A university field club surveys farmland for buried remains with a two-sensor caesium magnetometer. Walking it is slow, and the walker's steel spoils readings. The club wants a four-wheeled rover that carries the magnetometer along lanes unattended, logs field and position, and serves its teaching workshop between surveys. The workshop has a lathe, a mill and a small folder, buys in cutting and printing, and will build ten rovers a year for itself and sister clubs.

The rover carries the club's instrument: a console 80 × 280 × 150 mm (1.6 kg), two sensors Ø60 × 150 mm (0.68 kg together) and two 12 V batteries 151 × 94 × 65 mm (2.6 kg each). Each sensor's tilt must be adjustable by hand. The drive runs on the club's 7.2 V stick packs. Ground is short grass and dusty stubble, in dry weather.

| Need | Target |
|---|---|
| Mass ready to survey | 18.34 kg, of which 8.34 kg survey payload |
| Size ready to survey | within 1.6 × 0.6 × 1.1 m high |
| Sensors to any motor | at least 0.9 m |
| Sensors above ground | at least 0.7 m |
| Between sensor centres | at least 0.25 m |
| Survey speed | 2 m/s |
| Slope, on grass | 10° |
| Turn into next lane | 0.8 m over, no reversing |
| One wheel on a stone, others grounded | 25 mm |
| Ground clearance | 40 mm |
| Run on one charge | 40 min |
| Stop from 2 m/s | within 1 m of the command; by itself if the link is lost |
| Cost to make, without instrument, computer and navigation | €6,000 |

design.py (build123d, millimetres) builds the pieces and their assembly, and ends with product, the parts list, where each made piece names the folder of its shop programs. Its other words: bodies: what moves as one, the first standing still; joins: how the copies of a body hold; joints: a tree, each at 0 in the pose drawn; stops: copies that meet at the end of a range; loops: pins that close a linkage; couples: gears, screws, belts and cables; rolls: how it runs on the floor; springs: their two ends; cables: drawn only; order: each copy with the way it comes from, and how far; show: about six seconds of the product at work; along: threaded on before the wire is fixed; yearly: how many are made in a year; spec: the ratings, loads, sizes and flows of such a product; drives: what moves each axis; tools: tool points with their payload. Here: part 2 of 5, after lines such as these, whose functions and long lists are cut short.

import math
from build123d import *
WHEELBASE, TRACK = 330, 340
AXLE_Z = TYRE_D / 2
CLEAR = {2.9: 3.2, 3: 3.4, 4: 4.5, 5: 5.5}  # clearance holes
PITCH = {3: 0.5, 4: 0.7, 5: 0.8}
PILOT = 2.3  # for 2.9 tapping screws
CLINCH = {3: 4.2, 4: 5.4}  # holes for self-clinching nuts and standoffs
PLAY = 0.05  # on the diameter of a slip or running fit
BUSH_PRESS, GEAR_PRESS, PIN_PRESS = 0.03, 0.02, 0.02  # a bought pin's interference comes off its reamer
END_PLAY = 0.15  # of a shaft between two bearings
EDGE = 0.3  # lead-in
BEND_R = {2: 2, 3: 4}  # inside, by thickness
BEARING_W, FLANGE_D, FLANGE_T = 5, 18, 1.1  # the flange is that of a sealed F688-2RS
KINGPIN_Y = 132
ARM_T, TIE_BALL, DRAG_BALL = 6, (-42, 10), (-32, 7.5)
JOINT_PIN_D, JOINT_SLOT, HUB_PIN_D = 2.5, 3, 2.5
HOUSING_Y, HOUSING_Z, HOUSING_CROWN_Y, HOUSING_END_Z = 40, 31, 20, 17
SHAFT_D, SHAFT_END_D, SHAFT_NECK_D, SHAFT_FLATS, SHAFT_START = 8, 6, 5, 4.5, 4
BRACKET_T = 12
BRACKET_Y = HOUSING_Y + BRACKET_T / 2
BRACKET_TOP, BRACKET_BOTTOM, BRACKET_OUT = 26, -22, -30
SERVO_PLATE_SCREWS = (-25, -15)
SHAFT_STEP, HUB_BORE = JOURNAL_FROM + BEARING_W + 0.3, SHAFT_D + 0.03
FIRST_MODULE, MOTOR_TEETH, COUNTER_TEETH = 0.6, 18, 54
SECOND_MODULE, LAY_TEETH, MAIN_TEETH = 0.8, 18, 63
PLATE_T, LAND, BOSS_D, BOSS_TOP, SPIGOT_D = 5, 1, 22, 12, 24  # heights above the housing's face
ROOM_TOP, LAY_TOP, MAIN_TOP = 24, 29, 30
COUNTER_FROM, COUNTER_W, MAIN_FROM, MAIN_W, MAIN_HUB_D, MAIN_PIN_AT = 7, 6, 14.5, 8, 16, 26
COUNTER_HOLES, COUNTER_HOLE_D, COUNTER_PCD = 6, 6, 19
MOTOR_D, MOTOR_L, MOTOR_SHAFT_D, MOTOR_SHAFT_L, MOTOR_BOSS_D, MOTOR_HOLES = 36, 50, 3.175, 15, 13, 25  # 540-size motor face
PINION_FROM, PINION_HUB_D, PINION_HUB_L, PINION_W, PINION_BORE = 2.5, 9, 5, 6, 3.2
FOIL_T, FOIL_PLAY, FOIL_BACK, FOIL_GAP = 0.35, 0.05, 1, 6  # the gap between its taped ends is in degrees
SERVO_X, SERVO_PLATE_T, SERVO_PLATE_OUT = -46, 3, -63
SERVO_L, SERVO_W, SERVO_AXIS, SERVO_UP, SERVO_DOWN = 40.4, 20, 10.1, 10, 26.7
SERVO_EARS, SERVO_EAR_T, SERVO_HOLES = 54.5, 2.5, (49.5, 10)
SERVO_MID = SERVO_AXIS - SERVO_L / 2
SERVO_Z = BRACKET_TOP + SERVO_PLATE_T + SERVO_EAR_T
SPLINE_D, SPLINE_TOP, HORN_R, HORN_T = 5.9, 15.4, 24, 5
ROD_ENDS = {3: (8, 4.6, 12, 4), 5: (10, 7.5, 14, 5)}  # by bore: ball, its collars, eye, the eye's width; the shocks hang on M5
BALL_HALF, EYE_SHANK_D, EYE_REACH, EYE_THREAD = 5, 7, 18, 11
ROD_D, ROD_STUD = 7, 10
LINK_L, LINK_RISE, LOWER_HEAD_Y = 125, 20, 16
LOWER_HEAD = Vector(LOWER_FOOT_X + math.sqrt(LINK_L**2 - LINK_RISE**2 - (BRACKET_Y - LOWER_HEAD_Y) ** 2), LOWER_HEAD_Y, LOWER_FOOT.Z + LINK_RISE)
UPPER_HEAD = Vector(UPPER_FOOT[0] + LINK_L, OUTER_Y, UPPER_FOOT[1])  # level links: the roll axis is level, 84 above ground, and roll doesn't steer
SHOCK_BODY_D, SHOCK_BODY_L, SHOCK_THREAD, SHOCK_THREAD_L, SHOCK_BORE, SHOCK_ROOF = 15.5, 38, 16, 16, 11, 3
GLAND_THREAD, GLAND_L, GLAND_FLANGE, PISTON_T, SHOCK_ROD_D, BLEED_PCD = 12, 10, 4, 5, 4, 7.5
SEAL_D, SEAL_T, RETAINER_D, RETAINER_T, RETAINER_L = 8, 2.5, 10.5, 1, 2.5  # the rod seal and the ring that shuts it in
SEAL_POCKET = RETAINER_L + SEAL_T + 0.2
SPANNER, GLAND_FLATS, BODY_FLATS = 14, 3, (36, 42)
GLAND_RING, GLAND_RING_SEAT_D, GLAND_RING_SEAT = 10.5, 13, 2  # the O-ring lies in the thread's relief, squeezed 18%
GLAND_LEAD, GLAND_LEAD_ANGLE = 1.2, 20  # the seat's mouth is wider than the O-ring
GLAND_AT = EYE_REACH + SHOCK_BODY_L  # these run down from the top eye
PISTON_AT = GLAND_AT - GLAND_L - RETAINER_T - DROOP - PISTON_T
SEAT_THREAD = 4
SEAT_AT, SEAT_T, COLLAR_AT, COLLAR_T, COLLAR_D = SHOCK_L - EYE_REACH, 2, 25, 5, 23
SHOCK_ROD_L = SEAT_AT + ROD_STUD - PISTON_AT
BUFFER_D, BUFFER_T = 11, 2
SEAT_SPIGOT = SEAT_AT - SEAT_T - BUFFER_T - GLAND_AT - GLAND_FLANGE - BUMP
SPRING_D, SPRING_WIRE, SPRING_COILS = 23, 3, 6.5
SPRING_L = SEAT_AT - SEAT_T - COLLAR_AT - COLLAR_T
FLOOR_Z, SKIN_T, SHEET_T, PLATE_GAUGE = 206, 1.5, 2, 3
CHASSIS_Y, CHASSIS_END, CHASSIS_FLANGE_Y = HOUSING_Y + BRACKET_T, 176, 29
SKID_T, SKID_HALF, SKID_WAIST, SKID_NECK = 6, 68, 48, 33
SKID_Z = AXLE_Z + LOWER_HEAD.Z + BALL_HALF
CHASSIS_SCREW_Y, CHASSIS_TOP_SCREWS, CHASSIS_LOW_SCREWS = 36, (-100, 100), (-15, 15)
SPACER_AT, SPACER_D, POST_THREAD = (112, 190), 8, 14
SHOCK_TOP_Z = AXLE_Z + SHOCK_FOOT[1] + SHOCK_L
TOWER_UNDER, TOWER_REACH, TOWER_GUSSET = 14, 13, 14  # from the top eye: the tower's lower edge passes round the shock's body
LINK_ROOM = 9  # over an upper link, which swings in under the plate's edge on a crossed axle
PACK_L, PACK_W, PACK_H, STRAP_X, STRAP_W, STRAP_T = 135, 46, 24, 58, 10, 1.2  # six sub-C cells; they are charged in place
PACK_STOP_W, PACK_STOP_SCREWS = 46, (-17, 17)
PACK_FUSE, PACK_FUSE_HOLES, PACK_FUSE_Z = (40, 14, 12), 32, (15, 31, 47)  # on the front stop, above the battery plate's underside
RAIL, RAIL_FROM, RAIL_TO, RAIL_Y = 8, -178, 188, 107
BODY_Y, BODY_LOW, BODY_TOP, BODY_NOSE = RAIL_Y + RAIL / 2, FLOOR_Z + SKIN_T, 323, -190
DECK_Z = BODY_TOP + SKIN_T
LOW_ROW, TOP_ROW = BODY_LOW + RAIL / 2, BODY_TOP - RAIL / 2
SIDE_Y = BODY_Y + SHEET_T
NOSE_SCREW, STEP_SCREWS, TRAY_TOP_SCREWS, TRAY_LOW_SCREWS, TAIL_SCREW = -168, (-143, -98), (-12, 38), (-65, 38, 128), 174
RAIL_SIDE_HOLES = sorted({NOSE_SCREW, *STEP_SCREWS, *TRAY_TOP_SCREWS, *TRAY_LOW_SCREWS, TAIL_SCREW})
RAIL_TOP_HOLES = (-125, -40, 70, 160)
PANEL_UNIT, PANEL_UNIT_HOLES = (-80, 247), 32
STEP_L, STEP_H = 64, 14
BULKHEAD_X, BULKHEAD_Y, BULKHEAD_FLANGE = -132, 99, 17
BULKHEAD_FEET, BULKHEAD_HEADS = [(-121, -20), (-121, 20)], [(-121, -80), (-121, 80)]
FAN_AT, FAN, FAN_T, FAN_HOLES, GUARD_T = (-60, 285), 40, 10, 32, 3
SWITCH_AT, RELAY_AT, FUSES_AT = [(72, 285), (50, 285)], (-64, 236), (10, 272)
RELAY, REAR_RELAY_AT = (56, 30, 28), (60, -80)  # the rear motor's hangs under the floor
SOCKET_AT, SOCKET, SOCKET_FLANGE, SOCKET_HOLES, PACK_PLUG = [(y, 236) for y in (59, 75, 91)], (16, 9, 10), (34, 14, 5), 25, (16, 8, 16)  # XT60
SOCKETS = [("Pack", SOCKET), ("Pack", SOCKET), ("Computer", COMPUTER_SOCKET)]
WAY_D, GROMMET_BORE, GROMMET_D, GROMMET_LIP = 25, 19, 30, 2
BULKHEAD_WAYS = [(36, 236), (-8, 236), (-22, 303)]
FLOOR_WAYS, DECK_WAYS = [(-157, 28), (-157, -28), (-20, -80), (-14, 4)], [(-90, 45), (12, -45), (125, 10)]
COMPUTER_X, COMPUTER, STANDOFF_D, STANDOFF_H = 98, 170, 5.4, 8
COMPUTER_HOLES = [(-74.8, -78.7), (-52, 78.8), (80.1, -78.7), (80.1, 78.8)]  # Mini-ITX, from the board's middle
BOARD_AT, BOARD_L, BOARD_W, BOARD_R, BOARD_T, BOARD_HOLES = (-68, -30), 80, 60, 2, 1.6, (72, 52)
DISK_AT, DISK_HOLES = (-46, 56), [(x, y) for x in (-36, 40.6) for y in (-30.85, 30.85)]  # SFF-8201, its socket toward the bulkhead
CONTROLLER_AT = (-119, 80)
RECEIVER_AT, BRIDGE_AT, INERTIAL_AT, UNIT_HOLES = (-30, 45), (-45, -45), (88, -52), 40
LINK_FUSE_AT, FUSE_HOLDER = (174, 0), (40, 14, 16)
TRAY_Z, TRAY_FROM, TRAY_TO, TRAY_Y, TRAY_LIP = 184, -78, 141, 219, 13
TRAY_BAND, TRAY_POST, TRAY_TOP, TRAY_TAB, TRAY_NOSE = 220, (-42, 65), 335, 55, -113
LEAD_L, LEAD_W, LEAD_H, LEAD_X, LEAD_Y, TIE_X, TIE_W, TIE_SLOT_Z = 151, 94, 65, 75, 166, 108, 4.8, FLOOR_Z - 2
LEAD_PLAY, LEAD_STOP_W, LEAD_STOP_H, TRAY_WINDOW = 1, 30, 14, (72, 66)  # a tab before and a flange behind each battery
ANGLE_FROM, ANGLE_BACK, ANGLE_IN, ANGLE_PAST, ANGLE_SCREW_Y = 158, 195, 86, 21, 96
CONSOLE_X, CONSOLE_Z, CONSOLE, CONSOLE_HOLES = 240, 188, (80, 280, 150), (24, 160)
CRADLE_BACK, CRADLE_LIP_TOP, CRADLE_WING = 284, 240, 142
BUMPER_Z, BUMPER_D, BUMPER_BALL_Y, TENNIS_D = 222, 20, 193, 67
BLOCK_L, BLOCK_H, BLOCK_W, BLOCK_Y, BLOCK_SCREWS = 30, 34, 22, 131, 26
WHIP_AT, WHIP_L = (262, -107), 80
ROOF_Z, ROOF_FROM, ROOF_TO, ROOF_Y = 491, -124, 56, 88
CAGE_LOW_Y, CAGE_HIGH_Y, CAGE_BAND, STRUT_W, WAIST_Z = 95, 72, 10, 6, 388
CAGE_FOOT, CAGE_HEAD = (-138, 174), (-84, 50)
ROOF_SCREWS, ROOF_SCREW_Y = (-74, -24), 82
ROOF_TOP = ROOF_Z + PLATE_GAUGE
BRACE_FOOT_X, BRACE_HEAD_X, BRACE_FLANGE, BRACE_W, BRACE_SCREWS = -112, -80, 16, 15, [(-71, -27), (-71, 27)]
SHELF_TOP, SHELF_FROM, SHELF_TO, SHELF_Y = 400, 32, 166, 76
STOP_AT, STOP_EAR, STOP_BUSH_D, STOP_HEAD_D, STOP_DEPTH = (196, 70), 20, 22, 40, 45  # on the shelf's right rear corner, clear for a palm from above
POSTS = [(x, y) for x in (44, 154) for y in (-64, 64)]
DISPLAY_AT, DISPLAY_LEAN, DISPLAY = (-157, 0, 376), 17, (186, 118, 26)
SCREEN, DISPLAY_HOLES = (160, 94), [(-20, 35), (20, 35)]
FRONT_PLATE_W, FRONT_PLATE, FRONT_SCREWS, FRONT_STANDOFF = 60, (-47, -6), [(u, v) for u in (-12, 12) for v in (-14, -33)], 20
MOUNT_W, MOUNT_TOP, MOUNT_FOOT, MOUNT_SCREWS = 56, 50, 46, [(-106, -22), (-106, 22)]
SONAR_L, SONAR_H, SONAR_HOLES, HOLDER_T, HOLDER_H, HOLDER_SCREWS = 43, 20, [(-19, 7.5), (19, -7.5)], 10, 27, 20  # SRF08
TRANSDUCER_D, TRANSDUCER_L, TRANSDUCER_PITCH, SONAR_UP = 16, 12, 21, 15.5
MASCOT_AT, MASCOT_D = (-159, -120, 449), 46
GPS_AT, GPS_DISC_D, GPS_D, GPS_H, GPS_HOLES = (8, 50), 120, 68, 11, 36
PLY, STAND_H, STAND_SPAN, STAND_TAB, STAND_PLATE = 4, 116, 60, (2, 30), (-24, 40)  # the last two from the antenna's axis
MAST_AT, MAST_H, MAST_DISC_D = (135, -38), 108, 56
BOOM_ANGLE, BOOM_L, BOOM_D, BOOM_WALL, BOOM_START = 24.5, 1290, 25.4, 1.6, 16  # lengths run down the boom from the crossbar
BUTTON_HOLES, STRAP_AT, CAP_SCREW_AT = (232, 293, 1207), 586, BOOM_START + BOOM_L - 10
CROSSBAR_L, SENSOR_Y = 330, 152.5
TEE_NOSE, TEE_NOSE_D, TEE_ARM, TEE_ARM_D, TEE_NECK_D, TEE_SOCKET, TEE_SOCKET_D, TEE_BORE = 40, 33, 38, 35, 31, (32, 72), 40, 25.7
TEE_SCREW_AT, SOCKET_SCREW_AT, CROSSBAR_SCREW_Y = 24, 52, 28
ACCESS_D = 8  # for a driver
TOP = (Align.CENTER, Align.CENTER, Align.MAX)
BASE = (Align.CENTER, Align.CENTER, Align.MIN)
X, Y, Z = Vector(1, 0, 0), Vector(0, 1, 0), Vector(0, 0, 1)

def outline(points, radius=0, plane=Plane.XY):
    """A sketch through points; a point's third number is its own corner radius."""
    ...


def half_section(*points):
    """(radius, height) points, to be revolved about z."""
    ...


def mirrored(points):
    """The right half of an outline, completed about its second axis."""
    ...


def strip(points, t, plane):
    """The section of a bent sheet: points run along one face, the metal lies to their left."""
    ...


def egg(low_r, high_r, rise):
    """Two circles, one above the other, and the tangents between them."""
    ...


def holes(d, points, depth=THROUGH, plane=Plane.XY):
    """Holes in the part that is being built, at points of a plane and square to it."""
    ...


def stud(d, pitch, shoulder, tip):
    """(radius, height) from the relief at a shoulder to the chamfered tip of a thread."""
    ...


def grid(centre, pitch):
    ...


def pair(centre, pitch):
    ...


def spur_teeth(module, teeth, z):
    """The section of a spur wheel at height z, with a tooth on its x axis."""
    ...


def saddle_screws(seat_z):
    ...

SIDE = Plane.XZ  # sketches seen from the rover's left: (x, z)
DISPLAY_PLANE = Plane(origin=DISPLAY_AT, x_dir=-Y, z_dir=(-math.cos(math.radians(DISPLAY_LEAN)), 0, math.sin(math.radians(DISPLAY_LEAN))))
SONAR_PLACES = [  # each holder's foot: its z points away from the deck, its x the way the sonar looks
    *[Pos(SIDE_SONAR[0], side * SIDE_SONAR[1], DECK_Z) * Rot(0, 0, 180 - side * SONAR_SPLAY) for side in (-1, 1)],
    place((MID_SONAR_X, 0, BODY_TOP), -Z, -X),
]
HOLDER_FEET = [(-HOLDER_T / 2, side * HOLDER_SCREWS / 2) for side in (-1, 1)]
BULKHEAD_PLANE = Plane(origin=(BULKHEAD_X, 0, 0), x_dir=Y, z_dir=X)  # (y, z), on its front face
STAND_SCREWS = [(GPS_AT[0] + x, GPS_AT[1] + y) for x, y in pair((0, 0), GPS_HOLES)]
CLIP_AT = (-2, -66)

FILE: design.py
def make_counter_wheel():
    with BuildPart() as wheel:
        extrude(spur_teeth(FIRST_MODULE, COUNTER_TEETH, COUNTER_FROM), COUNTER_W, Z)
        Hole(SHAFT_D / 2)
        with PolarLocations(COUNTER_PCD / 2, COUNTER_HOLES):
            Hole(COUNTER_HOLE_D / 2)
    return wheel.part


def make_main_wheel():
    with BuildPart() as wheel:
        extrude(spur_teeth(SECOND_MODULE, MAIN_TEETH, MAIN_FROM), MAIN_W, Z)
        nose = BOSS_TOP + FLANGE_T + END_PLAY
        revolve(half_section((0, nose), (5.2, nose), (5.2, MAIN_FROM), (MAIN_HUB_D / 2, MAIN_FROM), (MAIN_HUB_D / 2, MAIN_TOP - 1), (0, MAIN_TOP - 1)), Axis.Z)
        Hole(HUB_BORE / 2)
        holes(HUB_PIN_D - PLAY, [(0, MAIN_PIN_AT)], plane=SIDE)  # only the acetal grips the pin, so no press loads the bearings
    return wheel.part


def make_motor_shield():
    inner = MOTOR_D / 2 + FOIL_PLAY
    with BuildPart() as foil:
        revolve(half_section((inner, -MOTOR_L), (inner + FOIL_T, -MOTOR_L), (inner + FOIL_T, -FOIL_BACK), (inner, -FOIL_BACK)), Axis.Z, 360 - FOIL_GAP)
    return foil.part


def make_motor_stator():
    with BuildPart() as can:
        revolve(half_section((0, 2), (MOTOR_BOSS_D / 2 - 0.03, 2), (MOTOR_BOSS_D / 2 - 0.03, 0), (MOTOR_D / 2 - 0.5, 0), (MOTOR_D / 2, -0.5), (MOTOR_D / 2, -MOTOR_L), (0, -MOTOR_L)), Axis.Z)
        revolve(half_section((0, 2), (1.62, 2), (1.62, -7), (6.6, -7), (6.6, -39), (1.62, -39), (1.62, -46), (0, -46)), Axis.Z, mode=Mode.SUBTRACT)
        holes(3, pair((0, 0), MOTOR_HOLES), 6)
        with Locations(*[(x, 11, -MOTOR_L) for x in (-7, 0, 7)]):  # phase tabs
            Box(4, 1.5, 4, align=TOP)
        with Locations((0, -10, -MOTOR_L)):  # Hall sensor socket
            Box(10, 4, 3, align=TOP)
    return can.part


def make_motor_rotor():
    r = MOTOR_SHAFT_D / 2
    with BuildPart() as rotor:
        revolve(half_section((0, MOTOR_SHAFT_L), (r, MOTOR_SHAFT_L), (r, -7.1), (6.2, -7.1), (6.2, -38.9), (r, -38.9), (r, -45.5), (0, -45.5)), Axis.Z)
        with Locations((r + 0.7, 0, PINION_FROM)):  # flat for the set screw
            Box(2, MOTOR_SHAFT_D, MOTOR_SHAFT_L, align=BASE, mode=Mode.SUBTRACT)
    return rotor.part


# ================================================================ Steering


SERVO_SCREWS = [(SERVO_X + b, a) for a, b in grid((SERVO_MID, 0), SERVO_HOLES)]


def make_servo_plate():
    """In the axle's frame, its underside at z = 0."""
    edge, notch = BRACKET_Y + BRACKET_T / 2, HOUSING_Y - 8
    half = [(SERVO_PLATE_OUT, notch + 10, 6), (BRACKET_OUT - 10, edge, 6), (SERVO_PLATE_SCREWS[1] + 5, edge, 2), (SERVO_PLATE_SCREWS[1] + 5, notch, 2), (BRACKET_OUT - 1, notch, 3)]
    with BuildPart() as plate:
        extrude(outline(half + [(x, -y, r) for x, y, r in reversed(half)]), SERVO_PLATE_T)
        with Locations((SERVO_X, SERVO_MID)):
            Box(SERVO_W + 0.5, SERVO_L + 0.5, 20, mode=Mode.SUBTRACT)
        holes(3, SERVO_SCREWS)
        holes(CLEAR[3], [(x, side * BRACKET_Y) for x in SERVO_PLATE_SCREWS for side in (-1, 1)])
    return plate.part


def make_servo_case():
    with BuildPart() as case:
        with BuildSketch(Plane.XY.offset(-SERVO_DOWN)):
            with Locations((SERVO_MID, 0)):
                RectangleRounded(SERVO_L, SERVO_W, 1)
        extrude(amount=SERVO_DOWN + SERVO_UP)
        with BuildSketch():
            with Locations((SERVO_MID, 0)):
                RectangleRounded(SERVO_EARS, SERVO_W, 1.6)
        extrude(amount=SERVO_EAR_T)
        holes(CLEAR[3], grid((SERVO_MID, 0), SERVO_HOLES))
        with Locations((0, 0, SERVO_UP)):
            Cylinder(6.5, 1.6, align=BASE)
        revolve(half_section((0, 2), (5, 2), (5, 5), (SPLINE_D / 2 + 0.03, 5), (SPLINE_D / 2 + 0.03, SPLINE_TOP), (0, SPLINE_TOP)), Axis.Z, mode=Mode.SUBTRACT)
    return case.part


def make_servo_output():
    with BuildPart() as output:
        revolve(half_section((0, 2.05), (4.9, 2.05), (4.9, 4.95), (SPLINE_D / 2, 4.95), (SPLINE_D / 2, SPLINE_TOP), (0, SPLINE_TOP)), Axis.Z)
        holes(3, [(0, 0, SPLINE_TOP)], 6)
    return output.part


HORN_FACE = SERVO_Z - ARM_T / 2 - 2 * BALL_HALF  # the arm's outer face, in the servo's frame


def make_servo_saver():
    """The spring coupling and its arm, which points along -y."""
    with BuildPart() as saver:
        with Locations((0, 0, SERVO_UP + 2)):
            Cylinder(8, HORN_FACE - SERVO_UP - 2, align=BASE)
        extrude(Pos(0, 0, HORN_FACE - HORN_T) * Rot(0, 0, 180) * egg(7, 4, HORN_R), HORN_T)
        Cylinder(SPLINE_D / 2, SPLINE_TOP, align=BASE, mode=Mode.SUBTRACT)
        Hole(CLEAR[3] / 2)
        holes(3, [(0, -HORN_R)])
    return saver.part


def make_rod(between_balls):
    half, r = between_balls / 2 - EYE_REACH, ROD_D / 2
    end = [(r, half - EDGE), (r - EDGE, half), *stud(4, PITCH[4], half, half + ROD_STUD), (0, half + ROD_STUD)]
    with BuildPart() as rod:
        revolve(half_section(*[(q, -z) for q, z in reversed(end)], *end), Axis.Z)
    return rod.part


TIE_L = 2 * (KINGPIN_Y + TIE_BALL[1])
DRAG_L = round(math.hypot(SERVO_X - HORN_R - DRAG_BALL[0], KINGPIN_Y + DRAG_BALL[1]), 1)


def make_link_rod():
    return make_rod(LINK_L)


def make_tie_rod():
    return make_rod(TIE_L)


def make_drag_link():
    return make_rod(DRAG_L)


def make_rod_end_eye(bore):
    """The ball's centre is the origin, the shank runs along +x."""
    ball, _, outside, width = ROD_ENDS[bore]
    root = outside / 2 - 1.5
    with BuildPart() as eye:
        Cylinder(outside / 2, width)
        revolve(outline([(root, 0), (root, width / 2 - 0.2), (root + 3, EYE_SHANK_D / 2), (EYE_REACH, EYE_SHANK_D / 2), (EYE_REACH, 0)]), Axis.X)
        Sphere(ball / 2 + 0.03, mode=Mode.SUBTRACT)
        holes(4, [(0, 0)], EYE_THREAD, Plane.YZ.offset(EYE_REACH))
    return eye.part


def make_rod_end_ball(bore):
    d, collar, _, _ = ROD_ENDS[bore]
    with BuildPart() as ball:
        Sphere(d / 2)
        Cylinder(collar / 2, 2 * BALL_HALF)
        Hole(bore / 2 + 0.02)
    return ball.part


# ================================================================ Shocks: z runs down from the top eye


def spanner_flats(start, end):
    with Locations(*[(x, y, start) for x, y in pair((0, 0), SPANNER + 2)]):
        Box(2, SHOCK_BODY_D, end - start, align=BASE, mode=Mode.SUBTRACT)


def make_shock_body():
    """Filled to four fifths with 800 cSt silicone oil; the air takes up the rod's volume."""
    top, r, thread, bore = EYE_REACH, SHOCK_BODY_D / 2, SHOCK_THREAD / 2, SHOCK_BORE / 2
    seat, floor = GLAND_RING_SEAT_D / 2, GLAND_AT - GLAND_RING_SEAT
    mouth = seat + GLAND_LEAD * math.tan(math.radians(GLAND_LEAD_ANGLE))
    with BuildPart() as body:
        revolve(half_section((0, top - ROD_STUD), *stud(4, PITCH[4], top, top - ROD_STUD)[::-1], (thread - 1, top), (thread, top + 1), (thread, top + SHOCK_THREAD_L),
                             (r, top + SHOCK_THREAD_L + 1), (r, GLAND_AT), (mouth, GLAND_AT), (seat, GLAND_AT - GLAND_LEAD), (seat, floor), (GLAND_THREAD / 2, floor),
                             (GLAND_THREAD / 2, GLAND_AT - GLAND_L - 1), (bore, GLAND_AT - GLAND_L - 1), (bore, top + SHOCK_ROOF), (0, top + SHOCK_ROOF)), Axis.Z)
        spanner_flats(*BODY_FLATS)
    return body.part


def make_shock_gland():
    top, end, bore = GLAND_AT - GLAND_L, GLAND_AT + GLAND_FLANGE, (SHOCK_ROD_D + PLAY) / 2
    with BuildPart() as gland:
        revolve(half_section((SEAL_D / 2, top), *stud(GLAND_THREAD, 1, GLAND_AT, top)[::-1], (SHOCK_BODY_D / 2, GLAND_AT), (SHOCK_BODY_D / 2, end), (bore, end),
                             (bore, top + SEAL_POCKET), (SEAL_D / 2, top + SEAL_POCKET)), Axis.Z)
        spanner_flats(end - GLAND_FLATS, end)
    return gland.part


def make_seal_retainer():
    """Pressed into the gland over the seal, its flange on z = 0; the piston lands on it at full droop."""
    r, bore = (SEAL_D + BUSH_PRESS) / 2, CLEAR[4] / 2
    with BuildPart() as ring:
        revolve(half_section((bore, -RETAINER_T), (RETAINER_D / 2, -RETAINER_T), (RETAINER_D / 2, 0), (r, 0), (r, RETAINER_L - EDGE), (r - EDGE, RETAINER_L), (bore, RETAINER_L)), Axis.Z)
    return ring.part


def make_shock_rod():
    r, shoulder, end = SHOCK_ROD_D / 2, PISTON_AT + PISTON_T, PISTON_AT + SHOCK_ROD_L
    with BuildPart() as rod:
        revolve(half_section((0, PISTON_AT), *stud(3, PITCH[3], shoulder, PISTON_AT)[::-1], (r, shoulder), (r, end - 0.5), (r - 0.5, end), (0, end)), Axis.Z)
    return rod.part


def make_shock_piston():
    with BuildPart() as piston:
        with Locations((0, 0, PISTON_AT)):
            Cylinder(SHOCK_BORE / 2 - 0.1, PISTON_T, align=BASE)
        holes(3, [(0, 0)])
        holes(1, pair((0, 0), BLEED_PCD))
    return piston.part


def make_spring_collar():
    r, end = COLLAR_D / 2, COLLAR_AT + COLLAR_T
    with BuildPart() as collar:
        revolve(half_section((SHOCK_THREAD / 2, COLLAR_AT), (r - 0.5, COLLAR_AT), (r, COLLAR_AT + 0.5), (r, end - 0.5), (r - 0.5, end), (SHOCK_THREAD / 2, end)), Axis.Z)
    return collar.part


def make_spring_seat():
    inner, face, bore = SPRING_D / 2 - SPRING_WIRE - 0.3, SEAT_AT - SEAT_T, SHOCK_ROD_D / 2
    with BuildPart() as seat:
        revolve(half_section((bore, SEAT_AT), (COLLAR_D / 2 - 1, SEAT_AT), (COLLAR_D / 2, SEAT_AT - 1), (COLLAR_D / 2, face), (inner, face), (inner, face - SEAT_SPIGOT),
                             (CLEAR[4] / 2, face - SEAT_SPIGOT), (CLEAR[4] / 2, SEAT_AT - SEAT_THREAD), (bore, SEAT_AT - SEAT_THREAD)), Axis.Z)
    return seat.part


def make_ring(outside, inside, height):
    with BuildPart() as ring:
        Cylinder(outside / 2, height, align=BASE)
        Hole(inside / 2)
    return ring.part


def make_spring():
    return make_ring(SPRING_D, SPRING_D - 2 * SPRING_WIRE, SPRING_L)


def make_bump_stop():
    return make_ring(BUFFER_D, SHOCK_ROD_D, BUFFER_T)


def make_rod_seal():
    """As moulded: its lip, toward the oil at z = 0, is stretched over the rod."""
    r, out = SHOCK_ROD_D / 2, SEAL_D / 2
    with BuildPart() as seal:
        revolve(half_section((r - 0.1, 0), (out + 0.05, 0), (out + 0.05, SEAL_T), (r, SEAL_T), (r - 0.3, SEAL_T / 2), (r - 0.3, 0.3)), Axis.Z)
    return seal.part


# ================================================================ Chassis and enclosure: drawn where they stand, only one of a pair


def make_chassis_plate():
    """The right-hand plate; the left one is the same, turned half round."""
    low, shock_x, link = SKID_Z - PLATE_GAUGE, WHEELBASE / 2, (WHEELBASE / 2 - UPPER_HEAD.X, AXLE_Z + UPPER_HEAD.Z)
    foot, flange, relief = CHASSIS_LOW_SCREWS[1] + 33, CHASSIS_TOP_SCREWS[1] + 40, FLOOR_Z - 3 * PLATE_GAUGE
    throat = (shock_x - TOWER_REACH, SHOCK_TOP_Z - TOWER_UNDER)
    with BuildPart() as plate:
        extrude(strip([(CHASSIS_FLANGE_Y, low), (CHASSIS_Y, low), (CHASSIS_Y, FLOOR_Z), (CHASSIS_FLANGE_Y, FLOOR_Z)], PLATE_GAUGE, Plane.YZ), CHASSIS_END, both=True)
        extrude(outline(mirrored([(foot, low - 1), (foot, low + 18, 3), (link[0] + 17, link[1] - 16, 10), (link[0] + 17, link[1] + LINK_ROOM, 6), (75, link[1] + LINK_ROOM, 10),
                                  (throat[0] - TOWER_GUSSET, throat[1] - TOWER_GUSSET, 10), (*throat, 6), (CHASSIS_END, throat[1], 4),
                                  (CHASSIS_END, relief), (flange, relief), (flange, FLOOR_Z + 1)]), plane=SIDE), CHASSIS_Y, both=True, mode=Mode.INTERSECT)
        for side in (-1, 1):
            extrude(outline([(side * (flange + PLATE_GAUGE), relief), (side * CHASSIS_END, relief), (side * CHASSIS_END, FLOOR_Z - 0.5, 4), (side * (flange + PLATE_GAUGE), FLOOR_Z - 0.5, 2)],
                            plane=SIDE.offset(-CHASSIS_Y)), PLATE_GAUGE)  # shock tower
            extrude(outline([(side * 12, 162), (side * 68, 162), (side * 95, 186), (side * 12, 186)], 5, SIDE), CHASSIS_Y, both=True, mode=Mode.SUBTRACT)
            holes(CLEAR[5], [(side * shock_x, SHOCK_TOP_Z)], plane=SIDE)
            holes(CLEAR[3], [(side * link[0], link[1])], plane=SIDE)
            holes(CLEAR[4], [(side * SPACER_AT[0], SPACER_AT[1])], plane=SIDE)
        with BuildSketch(SIDE.offset(-CHASSIS_Y)):  # the round ends of the bend reliefs
            with Locations(*pair((0, relief), 2 * flange + PLATE_GAUGE)):
                Rectangle(PLATE_GAUGE, PLATE_GAUGE / 2, align=(Align.CENTER, Align.MIN))
                Circle(PLATE_GAUGE / 2, align=(Align.CENTER, Align.MIN), mode=Mode.SUBTRACT)
        extrude(amount=PLATE_GAUGE)
        extrude(outline(mirrored([(32, low + 16), (18, link[1] - 14)]), 5, SIDE), CHASSIS_Y, both=True, mode=Mode.SUBTRACT)
        holes(CLINCH[4], [(x, CHASSIS_SCREW_Y, FLOOR_Z) for x in CHASSIS_TOP_SCREWS], 5)
        holes(CLEAR[4], [(x, CHASSIS_SCREW_Y, low) for x in CHASSIS_LOW_SCREWS], 5)
    return plate.part


def make_post(length):
    r = SPACER_D / 2
    with BuildPart() as post:
        revolve(half_section((0, 0), (r - EDGE, 0), (r, EDGE), (r, length - EDGE), (r - EDGE, length), (0, length)), Axis.Z)
        holes(4, [(0, 0, 0), (0, 0, length)], POST_THREAD)
    return post.part


SPACER_L = 2 * (CHASSIS_Y - PLATE_GAUGE)
POST_L = SHELF_TOP - PLATE_GAUGE - DECK_Z


def make_chassis_spacer():
    return make_post(SPACER_L)


def make_shelf_post():
    return make_post(POST_L)


def make_mast():
    return make_post(MAST_H)


def make_battery_plate():
    with BuildPart() as plate:
        with BuildSketch():
            RectangleRounded(2 * SKID_WAIST, 2 * PACK_W - 4, 4)
            RectangleRounded(2 * SKID_HALF, 2 * SKID_NECK, 4)  # the straps go round its ends
            RectangleRounded(42, 52, 5, mode=Mode.SUBTRACT)
            with Locations(*pair((0, 0), 97)):
                RectangleRounded(17, 46, 5, mode=Mode.SUBTRACT)
        extrude(amount=SKID_T)
        holes(4, [(x, y) for x in CHASSIS_LOW_SCREWS for y in (-CHASSIS_SCREW_Y, CHASSIS_SCREW_Y)])
        holes(3, grid((0, 0), (WHEELBASE - 2 * LOWER_HEAD.X, 2 * LOWER_HEAD_Y)))
        for side in (-1, 1):
            holes(3, [(y, SKID_T / 2) for y in PACK_STOP_SCREWS], 9, Plane.YZ.offset(side * SKID_HALF))
    return plate.part


PACK_FUSE_SCREWS = [p for z in PACK_FUSE_Z for p in pair((0, z), PACK_FUSE_HOLES)]


def make_pack_stop():
    """It stands on an end of the battery plate, whose underside is y = 0, and covers both layers of packs."""
    half = PACK_STOP_W / 2
    with BuildPart() as stop:
        extrude(outline(mirrored([(half, -2), (half, SKID_T + 2 * PACK_H)]), 3), PLATE_GAUGE)
        extrude(outline(mirrored([(half - 13, SKID_T + 4), (half - 13, 2 * PACK_H - 1)]), 4), PLATE_GAUGE, mode=Mode.SUBTRACT)
        holes(CLEAR[3], [(y, SKID_T / 2) for y in PACK_STOP_SCREWS])
        holes(3, PACK_FUSE_SCREWS)
    return stop.part


def make_rail():
    """Along x, about its own axis."""
    with BuildPart() as rail:
        with Locations(((RAIL_FROM + RAIL_TO) / 2, 0)):
            Box(RAIL_TO - RAIL_FROM, RAIL, RAIL)
        holes(4, [(x, 0) for x in RAIL_SIDE_HOLES], plane=SIDE)
        holes(4, [(x, 0) for x in RAIL_TOP_HOLES])
    return rail.part


RAIL_SCREWS = [(x, side * RAIL_Y) for x in RAIL_TOP_HOLES for side in (-1, 1)]
CHASSIS_SCREWS = [(x, side * CHASSIS_SCREW_Y) for x in CHASSIS_TOP_SCREWS for side in (-1, 1)]
COMPUTER_SCREWS, BOARD_SCREWS = [(COMPUTER_X + x, y) for x, y in COMPUTER_HOLES], grid(BOARD_AT, BOARD_HOLES)
DISK_SCREWS = [(DISK_AT[0] + x, DISK_AT[1] + y) for x, y in DISK_HOLES]
CONTROLLER_SCREWS = [p for side in (-1, 1) for p in pair((CONTROLLER_AT[0], side * CONTROLLER_AT[1]), UNIT_HOLES)]


def make_floor():
    with BuildPart() as floor:
        extrude(outline([(RAIL_FROM, -BODY_Y), (RAIL_TO, -BODY_Y), (RAIL_TO, BODY_Y), (RAIL_FROM, BODY_Y)], 2), SKIN_T)
        holes(CLEAR[4], RAIL_SCREWS + CHASSIS_SCREWS)
        holes(STANDOFF_D, COMPUTER_SCREWS + BOARD_SCREWS)
        holes(CLEAR[3], DISK_SCREWS + CONTROLLER_SCREWS + BULKHEAD_FEET + pair(REAR_RELAY_AT, UNIT_HOLES))
        holes(WAY_D, FLOOR_WAYS)
    return floor.part


SONAR_SCREWS = [((at * Pos(*p)).position.X, (at * Pos(*p)).position.Y) for at in SONAR_PLACES for p in HOLDER_FEET]


def make_deck():
    x, y = MASCOT_AT[:2]
    with BuildPart() as deck:
        extrude(outline([(BODY_NOSE + 4, -BODY_Y, 2), (x - 10, -BODY_Y, 2), (x - 6, y - 6, 4), (x + 6, y - 6, 4), (x + 10, -BODY_Y, 2), (RAIL_TO, -BODY_Y, 2), (RAIL_TO, BODY_Y, 2), (BODY_NOSE + 4, BODY_Y, 2)]), SKIN_T)
        holes(CLEAR[4], RAIL_SCREWS + POSTS)
        holes(CLEAR[3], SONAR_SCREWS + BULKHEAD_HEADS + pair(RECEIVER_AT, UNIT_HOLES) + pair(BRIDGE_AT, UNIT_HOLES) + MOUNT_SCREWS + [(x, y)])
        holes(CLEAR[3], [(LINK_FUSE_AT[0], LINK_FUSE_AT[1] + y) for y, _ in pair((0, 0), FUSE_HOLES)])
        holes(WAY_D, DECK_WAYS)
    return deck.part


PANEL_SCREWS = [(x, LOW_ROW) for x in (NOSE_SCREW, *STEP_SCREWS, *TRAY_LOW_SCREWS, TAIL_SCREW)] + [(x, TOP_ROW) for x in (NOSE_SCREW, *TRAY_TOP_SCREWS, TAIL_SCREW)]
PANEL_UNIT_SCREWS = grid(PANEL_UNIT, (PANEL_UNIT_HOLES, PANEL_UNIT_HOLES))


def make_side_panel():
    with BuildPart() as panel:
        extrude(outline([(RAIL_FROM, FLOOR_Z), (RAIL_TO, FLOOR_Z), (RAIL_TO, BODY_TOP), (BODY_NOSE, BODY_TOP)], 2), SHEET_T)
        holes(CLEAR[4], PANEL_SCREWS)
        holes(CLEAR[3], PANEL_UNIT_SCREWS)
    return panel.part


STEP_X = sum(STEP_SCREWS) / 2


def make_step_bar():
    with BuildPart() as bar:
        with BuildSketch():
            with Locations((STEP_X, LOW_ROW)):
                RectangleRounded(STEP_L, STEP_H, 1.5)
        extrude(amount=PLATE_GAUGE)
        holes(CLEAR[4], [(x, LOW_ROW) for x in STEP_SCREWS])
    return bar.part

FAN_SCREWS = grid(FAN_AT, (FAN_HOLES, FAN_HOLES))
FUSE_HOLES, GRILLE_PITCH, GRILLE_SLOT = 30, 7.5, 5.5
SOCKET_SCREWS = [(y, z + k * SOCKET_HOLES / 2) for y, z in SOCKET_AT for k in (-1, 1)]


def make_bulkhead():
    back = BULKHEAD_X + BULKHEAD_FLANGE
    with BuildPart() as wall:
        extrude(strip([(back, BODY_TOP), (BULKHEAD_X, BODY_TOP), (BULKHEAD_X, BODY_LOW), (back, BODY_LOW)], SHEET_T, SIDE), BULKHEAD_Y, both=True)
        holes(CLINCH[3], BULKHEAD_FEET, 3, Plane.XY.offset(BODY_LOW))
        holes(CLINCH[3], BULKHEAD_HEADS, 3, Plane.XY.offset(BODY_TOP))
        with BuildSketch(BULKHEAD_PLANE):
            for at, (_, size) in zip(SOCKET_AT, SOCKETS):
                with Locations(at):
                    RectangleRounded(size[1], size[0] + 1, 0.5)
        extrude(amount=SHEET_T, mode=Mode.SUBTRACT)
        holes(6.2, SWITCH_AT, plane=BULKHEAD_PLANE)
        with BuildSketch(BULKHEAD_PLANE):  # the fan's grille
            for k in range(-2, 3):
                with Locations((FAN_AT[0], FAN_AT[1] + k * GRILLE_PITCH)):
                    SlotOverall(round(2 * math.sqrt((FAN / 2 - 1) ** 2 - (k * GRILLE_PITCH) ** 2)), GRILLE_SLOT)
        extrude(amount=SHEET_T, mode=Mode.SUBTRACT)
        holes(WAY_D, BULKHEAD_WAYS, plane=BULKHEAD_PLANE)
        holes(CLEAR[3], FAN_SCREWS + SOCKET_SCREWS + pair(RELAY_AT, UNIT_HOLES) + pair(FUSES_AT, FUSE_HOLES), plane=BULKHEAD_PLANE)
    return wall.part


TRAY_SCREWS = [(x, TOP_ROW) for x in TRAY_TOP_SCREWS] + [(x, LOW_ROW) for x in TRAY_LOW_SCREWS]


def make_tray(nose):
    """Drawn on the left; its lip, and the floor beside the lip, begin at nose."""
    lip, bend = TRAY_Z + TRAY_LIP, BEND_R[SHEET_T] + SHEET_T
    front, back = (LEAD_X + k * (LEAD_L / 2 + LEAD_PLAY) for k in (-1, 1))
    with BuildPart() as tray:
        extrude(strip([(-TRAY_Y, lip), (-TRAY_Y, TRAY_Z), (-SIDE_Y, TRAY_Z), (-SIDE_Y, TRAY_TOP)], SHEET_T, Plane.YZ.offset(nose)), TRAY_TO - nose)
        extrude(outline([(nose - 1, TRAY_Z), (TRAY_TO, TRAY_Z), (TRAY_TO, TRAY_BAND), (TRAY_POST[1], TRAY_BAND, 2), (TRAY_POST[1], TRAY_TOP, 2), (TRAY_POST[0], TRAY_TOP, 2),
                         (TRAY_POST[0], TRAY_BAND, 2), (TRAY_FROM, TRAY_BAND, 2), (TRAY_FROM, lip), (nose - 1, lip)], plane=SIDE), TRAY_Y, mode=Mode.INTERSECT)
        extrude(outline([(TRAY_FROM, 0), (TRAY_FROM, -SIDE_Y - 20), (nose, TRAY_TAB - TRAY_Y), (nose - 1, TRAY_TAB - TRAY_Y), (nose - 1, 0)]), TRAY_BAND, mode=Mode.SUBTRACT)
        holes(CLEAR[4], TRAY_SCREWS, plane=SIDE)
        with BuildSketch(SIDE.offset(SIDE_Y)):  # the battery's tie passes through here
            with Locations((TIE_X, TIE_SLOT_Z)):
                SlotOverall(TIE_W + 5, 4)
        extrude(amount=SHEET_T, mode=Mode.SUBTRACT)
        with BuildSketch(Plane.XY.offset(TRAY_Z)):  # the front tab is bent up out of this window
            with Locations((front - bend - SHEET_T + TRAY_WINDOW[0] / 2, -LEAD_Y)):
                RectangleRounded(*TRAY_WINDOW, 8)
        extrude(amount=SHEET_T, mode=Mode.SUBTRACT)
        extrude(strip([(front - bend - 3, TRAY_Z), (front, TRAY_Z), (front, TRAY_Z + LEAD_STOP_H)], SHEET_T, SIDE.offset(LEAD_Y)), LEAD_STOP_W / 2, both=True)
        extrude(strip([(back + SHEET_T, -SIDE_Y - LEAD_STOP_W), (back + SHEET_T, -SIDE_Y), (TRAY_TO - 1, -SIDE_Y)], SHEET_T, Plane.XY.offset(lip)), TRAY_BAND - lip)
    return tray.part


def make_left_tray():
    """A tab is turned up at its front edge."""
    bend, lip = BEND_R[SHEET_T] + SHEET_T, TRAY_Z + TRAY_LIP
    front, outer, inner = TRAY_FROM - bend, 2 * bend - TRAY_Y, TRAY_TAB - TRAY_Y
    with BuildPart() as tray:
        extrude(strip([(front, lip), (front, TRAY_Z), (TRAY_FROM + 1, TRAY_Z)], SHEET_T, SIDE), TRAY_Y)
        extrude(outline([(outer, TRAY_Z), (inner, TRAY_Z), (inner, TRAY_Z + bend), (inner - 10, lip, 3), (outer + 4, lip, 3), (outer, TRAY_Z + bend)], plane=Plane.YZ), front, mode=Mode.INTERSECT)
        add(make_tray(TRAY_FROM))
    return tray.part


def make_right_tray():
    with BuildPart() as tray:
        mirror(make_tray(TRAY_NOSE), Plane.XZ)
    return tray.part


MID_ROW = (LOW_ROW + TOP_ROW) / 2


def make_corner_angle():
    """The left one, its middle at z = 0; the right one is the same, upside down."""
    half, outer = (TOP_ROW - LOW_ROW) / 2, SIDE_Y + SHEET_T
    with BuildPart() as angle:
        extrude(strip([(ANGLE_FROM, -outer), (ANGLE_BACK, -outer), (ANGLE_BACK, -ANGLE_IN)], SHEET_T, Plane.XY), half + ANGLE_PAST, both=True)
        holes(CLEAR[4], [(TAIL_SCREW, -half), (TAIL_SCREW, half)], plane=SIDE)
        holes(CLINCH[4], [(-ANGLE_SCREW_Y, -half), (-ANGLE_SCREW_Y, half)], plane=Plane.YZ)
    return angle.part


CONSOLE_SCREWS = grid((CONSOLE_X, 0), CONSOLE_HOLES)
BLOCK_HOLES = [(side * BLOCK_Y, BUMPER_Z + k * BLOCK_SCREWS / 2) for side in (-1, 1) for k in (-1, 1)]
CRADLE_SCREWS = grid((0, MID_ROW), (2 * ANGLE_SCREW_Y, TOP_ROW - LOW_ROW))


def make_console_cradle():
    low, wing = CONSOLE_Z - SHEET_T, BUMPER_Z - BLOCK_H / 2 - 2
    with BuildPart() as cradle:
        extrude(strip([(ANGLE_BACK, BODY_TOP + 2), (ANGLE_BACK, low), (CRADLE_BACK, low), (CRADLE_BACK, CRADLE_LIP_TOP)], SHEET_T, SIDE), BODY_Y - 4, both=True)
        extrude(outline([(-CRADLE_WING, wing), (CRADLE_WING, wing), (CRADLE_WING, CRADLE_LIP_TOP), (-CRADLE_WING, CRADLE_LIP_TOP)], 3, Plane.YZ.offset(CRADLE_BACK)), -SHEET_T)
        holes(CLEAR[4], CONSOLE_SCREWS, 5, Plane.XY.offset(low))
        holes(CLEAR[4], CRADLE_SCREWS, 5, Plane.YZ.offset(ANGLE_BACK))
        holes(CLEAR[3], BLOCK_HOLES, 5, Plane.YZ.offset(CRADLE_BACK))
        holes(ACCESS_D, pair((0, LOW_ROW), 2 * ANGLE_SCREW_Y), 5, Plane.YZ.offset(CRADLE_BACK))
        with BuildSketch(Plane.YZ.offset(CRADLE_BACK)):  # lightening hole
            with Locations((0, LOW_ROW + 2)):
                RectangleRounded(160, 28, 8)
        extrude(amount=-SHEET_T, mode=Mode.SUBTRACT)
        with BuildSketch(Plane.YZ.offset(ANGLE_BACK)):  # the fan's air leaves here
            with Locations((0, MID_ROW)):
                with GridLocations(18, 0, 9, 1):
                    SlotOverall(86, 10, rotation=90)
        extrude(amount=SHEET_T, mode=Mode.SUBTRACT)
        with BuildSketch(Plane.XY.offset(low)):  # lightening hole
            with Locations((CONSOLE_X, 0)):
                RectangleRounded(56, CONSOLE_HOLES[1] - 30, 8)
        extrude(amount=SHEET_T, mode=Mode.SUBTRACT)
    return cradle.part


def make_bumper_block():
    """The tube runs along y through the origin; the foot is toward -x."""
    with BuildPart() as block:
        with BuildSketch(SIDE):
            RectangleRounded(BLOCK_L, BLOCK_H, 2)
        extrude(amount=BLOCK_W / 2, both=True)
        holes(BUMPER_D + 0.1, [(0, 0)], plane=SIDE)
        holes(3, [(0, k * BLOCK_SCREWS / 2) for k in (-1, 1)], 9, Plane.YZ.offset(-BLOCK_L / 2))
        holes(4, [(0, 0, BLOCK_H / 2)], BLOCK_H / 2)
    return block.part


def make_tube(d, wall, start, end):
    with BuildPart() as tube:
        with BuildSketch(Plane.XY.offset(start)):
            Circle(d / 2)
            Circle(d / 2 - wall, mode=Mode.SUBTRACT)
        extrude(amount=end - start)
    return tube.part


BUMPER_WALL, BUMPER_END = 1, BUMPER_BALL_Y + 28  # the tube ends inside the balls


def make_bumper_tube():
    return make_tube(BUMPER_D, BUMPER_WALL, -BUMPER_END, BUMPER_END)


def make_tennis_ball():
    """Its mouth faces -z."""
    r = TENNIS_D / 2
    with BuildPart() as ball:
        Sphere(r)
        Sphere(r - 3.5, mode=Mode.SUBTRACT)
        Cylinder(BUMPER_D / 2, r, align=TOP, mode=Mode.SUBTRACT)
        lobe = r / math.sqrt(2)
        seam = Wire([Edge.make_three_point_arc(*arc) for k in (-1, 1) for arc in (
            ((k * lobe, -lobe, 0), (k * lobe, 0, lobe), (k * lobe, lobe, 0)), ((-lobe, k * lobe, 0), (0, k * lobe, -lobe), (lobe, k * lobe, 0)))])
        seam = Rot(0, 0, 20) * seam
        add(Solid.sweep(Face(Wire.make_circle(1, Plane(seam @ 0, z_dir=seam % 0))), seam), mode=Mode.SUBTRACT)
    return ball.part


# ================================================================ Cage, display and antennas

CAGE_LOW, CAGE_HIGH = Vector(0, -CAGE_LOW_Y, DECK_Z), Vector(0, -CAGE_HIGH_Y, ROOF_Z)
CAGE_PLANE = Plane(origin=CAGE_LOW, x_dir=X, z_dir=X.cross(CAGE_HIGH - CAGE_LOW))  # the truss's inner face: (x, height along it)
CAGE_H, CAGE_WAIST = (CAGE_HIGH - CAGE_LOW).length, WAIST_Z - DECK_Z
CAGE_NODES = {"front": (-100, CAGE_WAIST), "middle": (75, CAGE_WAIST), "rear": (142, CAGE_WAIST)}
CAGE_STRUTS = [("front", (-134, 8)), ("front", (-68, 8)), ("front", (-80, CAGE_H - 8)), ("front", (-22, CAGE_H - 8)), ("front", CAGE_NODES["rear"]),
               ("middle", (-40, 8)), ("middle", (46, CAGE_H - 8)), ("rear", (95, 8)), ("rear", (170, 8))]


def make_left_cage_side():
    with BuildSketch() as truss:
        for (a, b), low, high in ((CAGE_FOOT, -10, CAGE_BAND + 4), (CAGE_HEAD, CAGE_H - CAGE_BAND - 4, CAGE_H + 10)):
            add(outline([(a, low), (b, low), (b, high), (a, high)]))
        for node, end in CAGE_STRUTS:
            SlotCenterPoint((Vector(CAGE_NODES[node]) + Vector(end)) / 2, end, STRUT_W)
    with BuildPart() as side:
        extrude(strip([(-ROOF_Y, ROOF_Z), (-CAGE_HIGH_Y, ROOF_Z), (-CAGE_LOW_Y, DECK_Z), (-BODY_Y - 1, DECK_Z)][::-1], SHEET_T, Plane.YZ), CAGE_FOOT[1], both=True)
        extrude(CAGE_PLANE * truss.sketch, 30, both=True, mode=Mode.INTERSECT)
        holes(CLEAR[4], [(x, -RAIL_Y, DECK_Z) for x in RAIL_TOP_HOLES], 5)
        holes(CLINCH[3], [(x, -ROOF_SCREW_Y, ROOF_Z) for x in ROOF_SCREWS], 5)
    return side.part


def make_right_cage_side():
    with BuildPart() as side:
        mirror(make_left_cage_side(), Plane.XZ)
    return side.part


BRACE_LOW, BRACE_HIGH = Vector(BRACE_FOOT_X, 0, DECK_Z), Vector(BRACE_HEAD_X, 0, ROOF_Z - SHEET_T)
BRACE_PLANE = Plane(origin=BRACE_LOW, x_dir=-Y, z_dir=(BRACE_HIGH - BRACE_LOW).cross(Y))  # its rear face: (across, height along it)


def make_cage_brace():
    """An A-frame behind the display: it takes the boom's side load from the roof to the bulkhead"""
    foot, head, half, high = BULKHEAD_HEADS[1][1], BRACE_SCREWS[1][1], BRACE_W / 2, (BRACE_HIGH - BRACE_LOW).length
    frame = mirrored([(head - half + 5, high - 25, 4), (foot - half, 10), (foot - half, -10), (foot + half, -10), (foot + half, 10),
                      (head + half, high - 10), (head + half, high + 10), (head - half, high + 10), (head - half, high - 10, 2)])
    with BuildPart() as brace:
        extrude(strip([(p.X, p.Z) for p in (BRACE_LOW - X * BRACE_FLANGE, BRACE_LOW, BRACE_HIGH, BRACE_HIGH + X * BRACE_FLANGE)], SHEET_T, SIDE), foot + half, both=True)
        extrude(outline(frame, plane=BRACE_PLANE), 30, both=True, mode=Mode.INTERSECT)
        holes(CLEAR[3], BULKHEAD_HEADS, 3, Plane.XY.offset(DECK_Z))
        holes(CLINCH[3], BRACE_SCREWS, 3, Plane.XY.offset(ROOF_Z))
    return brace.part


ROOF_HOLES = [(x, side * ROOF_SCREW_Y) for x in ROOF_SCREWS for side in (-1, 1)]


def make_roof():
    gap = BOOM_D / 2 + 2
    with BuildPart() as roof:
        extrude(outline([(ROOF_FROM, -ROOF_Y), (ROOF_TO, -ROOF_Y), (ROOF_TO, ROOF_Y), (ROOF_FROM, ROOF_Y)], 4), PLATE_GAUGE)
        extrude(outline([(-34, -gap), (46, -gap), (46, gap), (-34, gap)], 6), PLATE_GAUGE, mode=Mode.SUBTRACT)  # the boom passes through
        extrude(outline([(-34, -56), (44, -56), (44, -gap - 8), (-34, -gap - 8)], 6), PLATE_GAUGE, mode=Mode.SUBTRACT)
        extrude(outline([(ROOF_FROM + 8, -ROOF_Y + 10), (-96, -ROOF_Y + 10), (-96, ROOF_Y - 10), (ROOF_FROM + 8, ROOF_Y - 10)], 6), PLATE_GAUGE, mode=Mode.SUBTRACT)
        for side in (-1, 1):
            extrude(outline([(-86, side * 40), (-44, side * 40), (-44, side * 72), (-86, side * 72)], 6), PLATE_GAUGE, mode=Mode.SUBTRACT)
        holes(CLEAR[3], ROOF_HOLES + BRACE_SCREWS)
        holes(3, STAND_SCREWS + [CLIP_AT])
        holes(CLEAR[4], saddle_screws(ROOF_TOP))
        holes(WAY_D, [GPS_AT])  # the antenna's lead touches only the plywood above
    return roof.part


def make_shelf():
    x, y = STOP_AT
    with BuildPart() as shelf:
        extrude(outline([(SHELF_FROM, -SHELF_Y), (SHELF_TO, -SHELF_Y), (SHELF_TO, y - 2 * STOP_EAR), (x + STOP_EAR, y - STOP_EAR + 2, 12), (x + STOP_EAR, y + STOP_EAR, 15),
                         (x - STOP_EAR + 4, y + STOP_EAR), (SHELF_TO, SHELF_Y), (SHELF_FROM, SHELF_Y)], 5), PLATE_GAUGE)
        extrude(outline([(52, -26), (112, -26), (112, 58), (52, 58)], 8), PLATE_GAUGE, mode=Mode.SUBTRACT)
        holes(CLEAR[4], POSTS + saddle_screws(SHELF_TOP) + [MAST_AT])
        holes(CLEAR[3], pair(INERTIAL_AT, UNIT_HOLES))
        holes(STOP_BUSH_D + 0.3, [STOP_AT])
    return shelf.part


def make_mast_disc():
    return make_ring(MAST_DISC_D, CLEAR[4], SHEET_T)


MOUNT_PLANE = DISPLAY_PLANE.offset(-DISPLAY[2])


def make_display_mount():
    top = MOUNT_PLANE.from_local_coords((0, MOUNT_TOP))
    knee = top.X - (top.Z - DECK_Z) * math.tan(math.radians(DISPLAY_LEAN))
    with BuildPart() as mount:
        extrude(strip([(top.X, top.Z), (knee, DECK_Z), (knee + MOUNT_FOOT, DECK_Z)], SHEET_T, SIDE), MOUNT_W / 2, both=True)
        holes(CLEAR[3], FRONT_SCREWS, 3, MOUNT_PLANE)
        holes(CLEAR[4], DISPLAY_HOLES, 3, MOUNT_PLANE)
        holes(CLINCH[3], MOUNT_SCREWS, 3, Plane.XY.offset(DECK_Z))
        with BuildSketch(Plane.XY.offset(DECK_Z)):  # the foot is forked, so that a driver reaches the lower screws
            with Locations((knee + MOUNT_FOOT, 0)):
                RectangleRounded(2 * (MOUNT_FOOT - 10), 31, 2)
        extrude(amount=SHEET_T, mode=Mode.SUBTRACT)
    return mount.part


def make_front_plate():
    half = FRONT_PLATE_W / 2
    with BuildPart() as plate:
        extrude(outline([(-half, FRONT_PLATE[0]), (half, FRONT_PLATE[0]), (half, FRONT_PLATE[1]), (-half, FRONT_PLATE[1])], 1.5), SHEET_T)
        holes(CLEAR[3], FRONT_SCREWS)
    return plate.part


SCREEN_UP = DISPLAY[1] / 2 + 5


def make_display():
    """Its face is z = 0, the middle of its lower edge the origin."""
    width, height, depth = DISPLAY
    with BuildPart() as case:
        with BuildSketch():
            with Locations((0, height / 2)):
                RectangleRounded(width, height, 8)
        extrude(amount=-depth)
        fillet(case.edges().group_by(Axis.Z)[0], 7)
        fillet(case.edges().group_by(Axis.Z)[-1], 2)
        with Locations((0, SCREEN_UP)):
            Box(*SCREEN, 6, mode=Mode.SUBTRACT)
        with Locations(*[(-70 + 12 * k, 8.5) for k in range(5)], (28, 8.5)):  # keys and the remote's window
            Box(9, 4, 2, mode=Mode.SUBTRACT)
        holes(4, DISPLAY_HOLES, 9, Plane.XY.offset(-depth))
    return case.part


def make_screen():
    with BuildPart() as screen:
        with Locations((0, SCREEN_UP, -3)):
            Box(*SCREEN, 1.5, align=BASE)
    return screen.part


def make_sonar_holder():
    """It stands on z = 0; the sonar lies against x = 0."""
    with BuildPart() as holder:
        with BuildSketch():
            with Locations((-HOLDER_T / 2, 0)):
                RectangleRounded(HOLDER_T, SONAR_L + 5, 2)
        extrude(amount=HOLDER_H)
        with Locations((0, 0, SONAR_UP + 3)):  # for the plug
            Box(3 * HOLDER_T, 24, 9, mode=Mode.SUBTRACT)
        holes(PILOT, HOLDER_FEET, 10)
        holes(PILOT, [(y, SONAR_UP + z) for y, z in SONAR_HOLES], plane=Plane.YZ)
    return holder.part


def make_sonar_board():
    with BuildPart() as board:
        Box(SONAR_L, SONAR_H, BOARD_T, align=BASE)
        holes(CLEAR[2.9], SONAR_HOLES)
    return board.part


def make_transducer():
    r = TRANSDUCER_D / 2
    with BuildPart() as can:
        revolve(half_section((0, 0), (r, 0), (r, TRANSDUCER_L), (r - 1.5, TRANSDUCER_L), (r - 1.5, TRANSDUCER_L - 2), (3, TRANSDUCER_L - 2), (0, TRANSDUCER_L - 5)), Axis.Z)
    return can.part


def make_stand_side():
    """In its own plane: x from the antenna's axis, y up from the base plate."""
    a, b = STAND_TAB
    high = STAND_H - PLY
    with BuildPart() as side:
        extrude(outline([(-10, 0), (a, 0), (a, -PLY), (b, -PLY), (b, 0), (66, 0), (57, high), (b, high), (b, STAND_H), (a, STAND_H), (a, high), (-8, high)]), PLY)
        extrude(outline([(10, 14), (44, 14), (40, high - 15), (13, high - 15)], 8), PLY, mode=Mode.SUBTRACT)
    return side.part


def make_stand_plate():
    """The stand's base and its cap; the antenna's axis is z."""
    half = STAND_SPAN / 2 + 6
    with BuildPart() as plate:
        extrude(outline([(STAND_PLATE[0], -half), (STAND_PLATE[1], -half), (STAND_PLATE[1], half), (STAND_PLATE[0], half)], 5), PLY)
        with Locations(*[(sum(STAND_TAB) / 2, side * (STAND_SPAN - PLY) / 2) for side in (-1, 1)]):
            Box(STAND_TAB[1] - STAND_TAB[0] + 0.15, PLY + 0.15, 3 * PLY, mode=Mode.SUBTRACT)
        holes(CLEAR[3], pair((0, 0), GPS_HOLES))
        Hole(6)
    return plate.part


def make_ground_disc():
    with BuildPart() as disc:
        Cylinder(GPS_DISC_D / 2, PLATE_GAUGE, align=BASE)
        holes(CLEAR[3], pair((0, 0), GPS_HOLES))
        Hole(6)
        holes(ACCESS_D, [(ROOF_SCREWS[1] - GPS_AT[0], ROOF_SCREW_Y - GPS_AT[1])])  # over a screw of the roof
    return disc.part


def make_gps_antenna():
    with BuildPart() as antenna:
        revolve(half_section((0, -16), (5, -16), (5, 0), (GPS_D / 2, 0), (GPS_D / 2 - 2, GPS_H, 7), (0, GPS_H)), Axis.Z)
        holes(3, pair((0, 0), GPS_HOLES), 7)
    return antenna.part


def make_stub_antenna():
    with BuildPart() as antenna:
        revolve(half_section((0, -10), (2, -10), (2, 0), (6, 0), (6, 5), (4, 7), (4, 12, 3), (0, 12)), Axis.Z)
    return antenna.part


def make_whip_antenna():
    with BuildPart() as whip:
        revolve(half_section((0, 0), (8, 0), (8, 2), (3, 4), (2, 14), (1.6, WHIP_L), (0, WHIP_L)), Axis.Z)
    return whip.part


MASCOT_ROD = MASCOT_AT[2] - DECK_Z


def make_mascot_aerial():
    with BuildPart() as aerial:
        revolve(half_section((0, -8), (1.5, -8), (1.5, 0), (4, 0), (4, 10), (2, 14), (2, MASCOT_ROD), (0, MASCOT_ROD)), Axis.Z)
    return aerial.part


HAT_AT = Rot(-15, 15, 0) * Pos(0, 0, MASCOT_D / 2 - 2)


def make_mascot_ball():
    with BuildPart() as ball:
        Sphere(MASCOT_D / 2)
        with Locations(Rot(0, -90, 0) * Pos(0, 0, MASCOT_D / 2 - 1)):  # nose
            Cone(3.5, 0.8, 7, align=BASE)
        with Locations(HAT_AT):
            Cylinder(15, 5, align=BASE, mode=Mode.SUBTRACT)
        Cylinder(2, MASCOT_D, align=TOP, mode=Mode.SUBTRACT)
    return ball.part


def make_mascot_hat():
    with BuildPart() as hat:
        revolve(half_section((0, 0), (16, 0), (16, 3, 1), (10, 4), (4, 22, 2), (0, 22)), Axis.Z)
    return hat.part


CLIP_R, CLIP_T = 9, 1.8


def make_cable_clip():
    """A nylon P-clip: its eye lies along x, its tab on z = 0 round the screw."""
    with BuildPart() as clip:
        with BuildSketch(Plane.YZ):
            with Locations((CLIP_R + 6, CLIP_R + 2)):
                Circle(CLIP_R + 2)
                Circle(CLIP_R, mode=Mode.SUBTRACT)
            with Locations((-5, 0)):
                Rectangle(CLIP_R + 11, CLIP_T, align=(Align.MIN, Align.MIN))
        extrude(amount=6, both=True)
        Hole(CLEAR[3] / 2)
    return clip.part


# ================================================================ Boom and sensor head


def make_boom():
    """About z, measured down from the crossbar; x points up."""
    with BuildPart() as boom:
        add(make_tube(BOOM_D, BOOM_WALL, BOOM_START, BOOM_START + BOOM_L))
        holes(4, [(0, s) for s in BUTTON_HOLES], 4, SIDE.offset(-BOOM_D / 2))
        holes(PILOT, [(0, CAP_SCREW_AT)], 4, SIDE.offset(-BOOM_D / 2))
        holes(3, [(0, SOCKET_SCREW_AT)], 4, SIDE.offset(-BOOM_D / 2))
        holes(3, [(0, TEE_SCREW_AT)], 4, Plane.YZ.offset(-BOOM_D / 2))
    return boom.part


def make_crossbar():
    with BuildPart() as bar:
        add(make_tube(BOOM_D, BOOM_WALL, -CROSSBAR_L / 2, CROSSBAR_L / 2))
        holes(3, [(0, CROSSBAR_SCREW_Y)], 4, Plane.YZ.offset(BOOM_D / 2))
        holes(3, [(0, side * SENSOR_Y) for side in (-1, 1)], 4, Plane.YZ.offset(-BOOM_D / 2))  # for the clamps' stop screws
        holes(3, [(0, side * 2 * TEE_ARM) for side in (-1, 1)], 4, SIDE.offset(-BOOM_D / 2))
    return bar.part


CAP_D, CAP_L = 32, 24


def make_boom_cap():
    end, bore = BOOM_START + BOOM_L, BOOM_D / 2 + 0.1
    with BuildPart() as cap:
        revolve(half_section((0, end), (bore, end), (bore, end + 4 - CAP_L), (bore + 0.5, end + 3 - CAP_L), (CAP_D / 2, end + 3 - CAP_L), (CAP_D / 2, end + 1), (CAP_D / 2 - 2, end + 3), (0, end + 3)), Axis.Z)
        holes(CLEAR[2.9], [(0, CAP_SCREW_AT)], 5, SIDE.offset(-CAP_D / 2))
    return cap.part
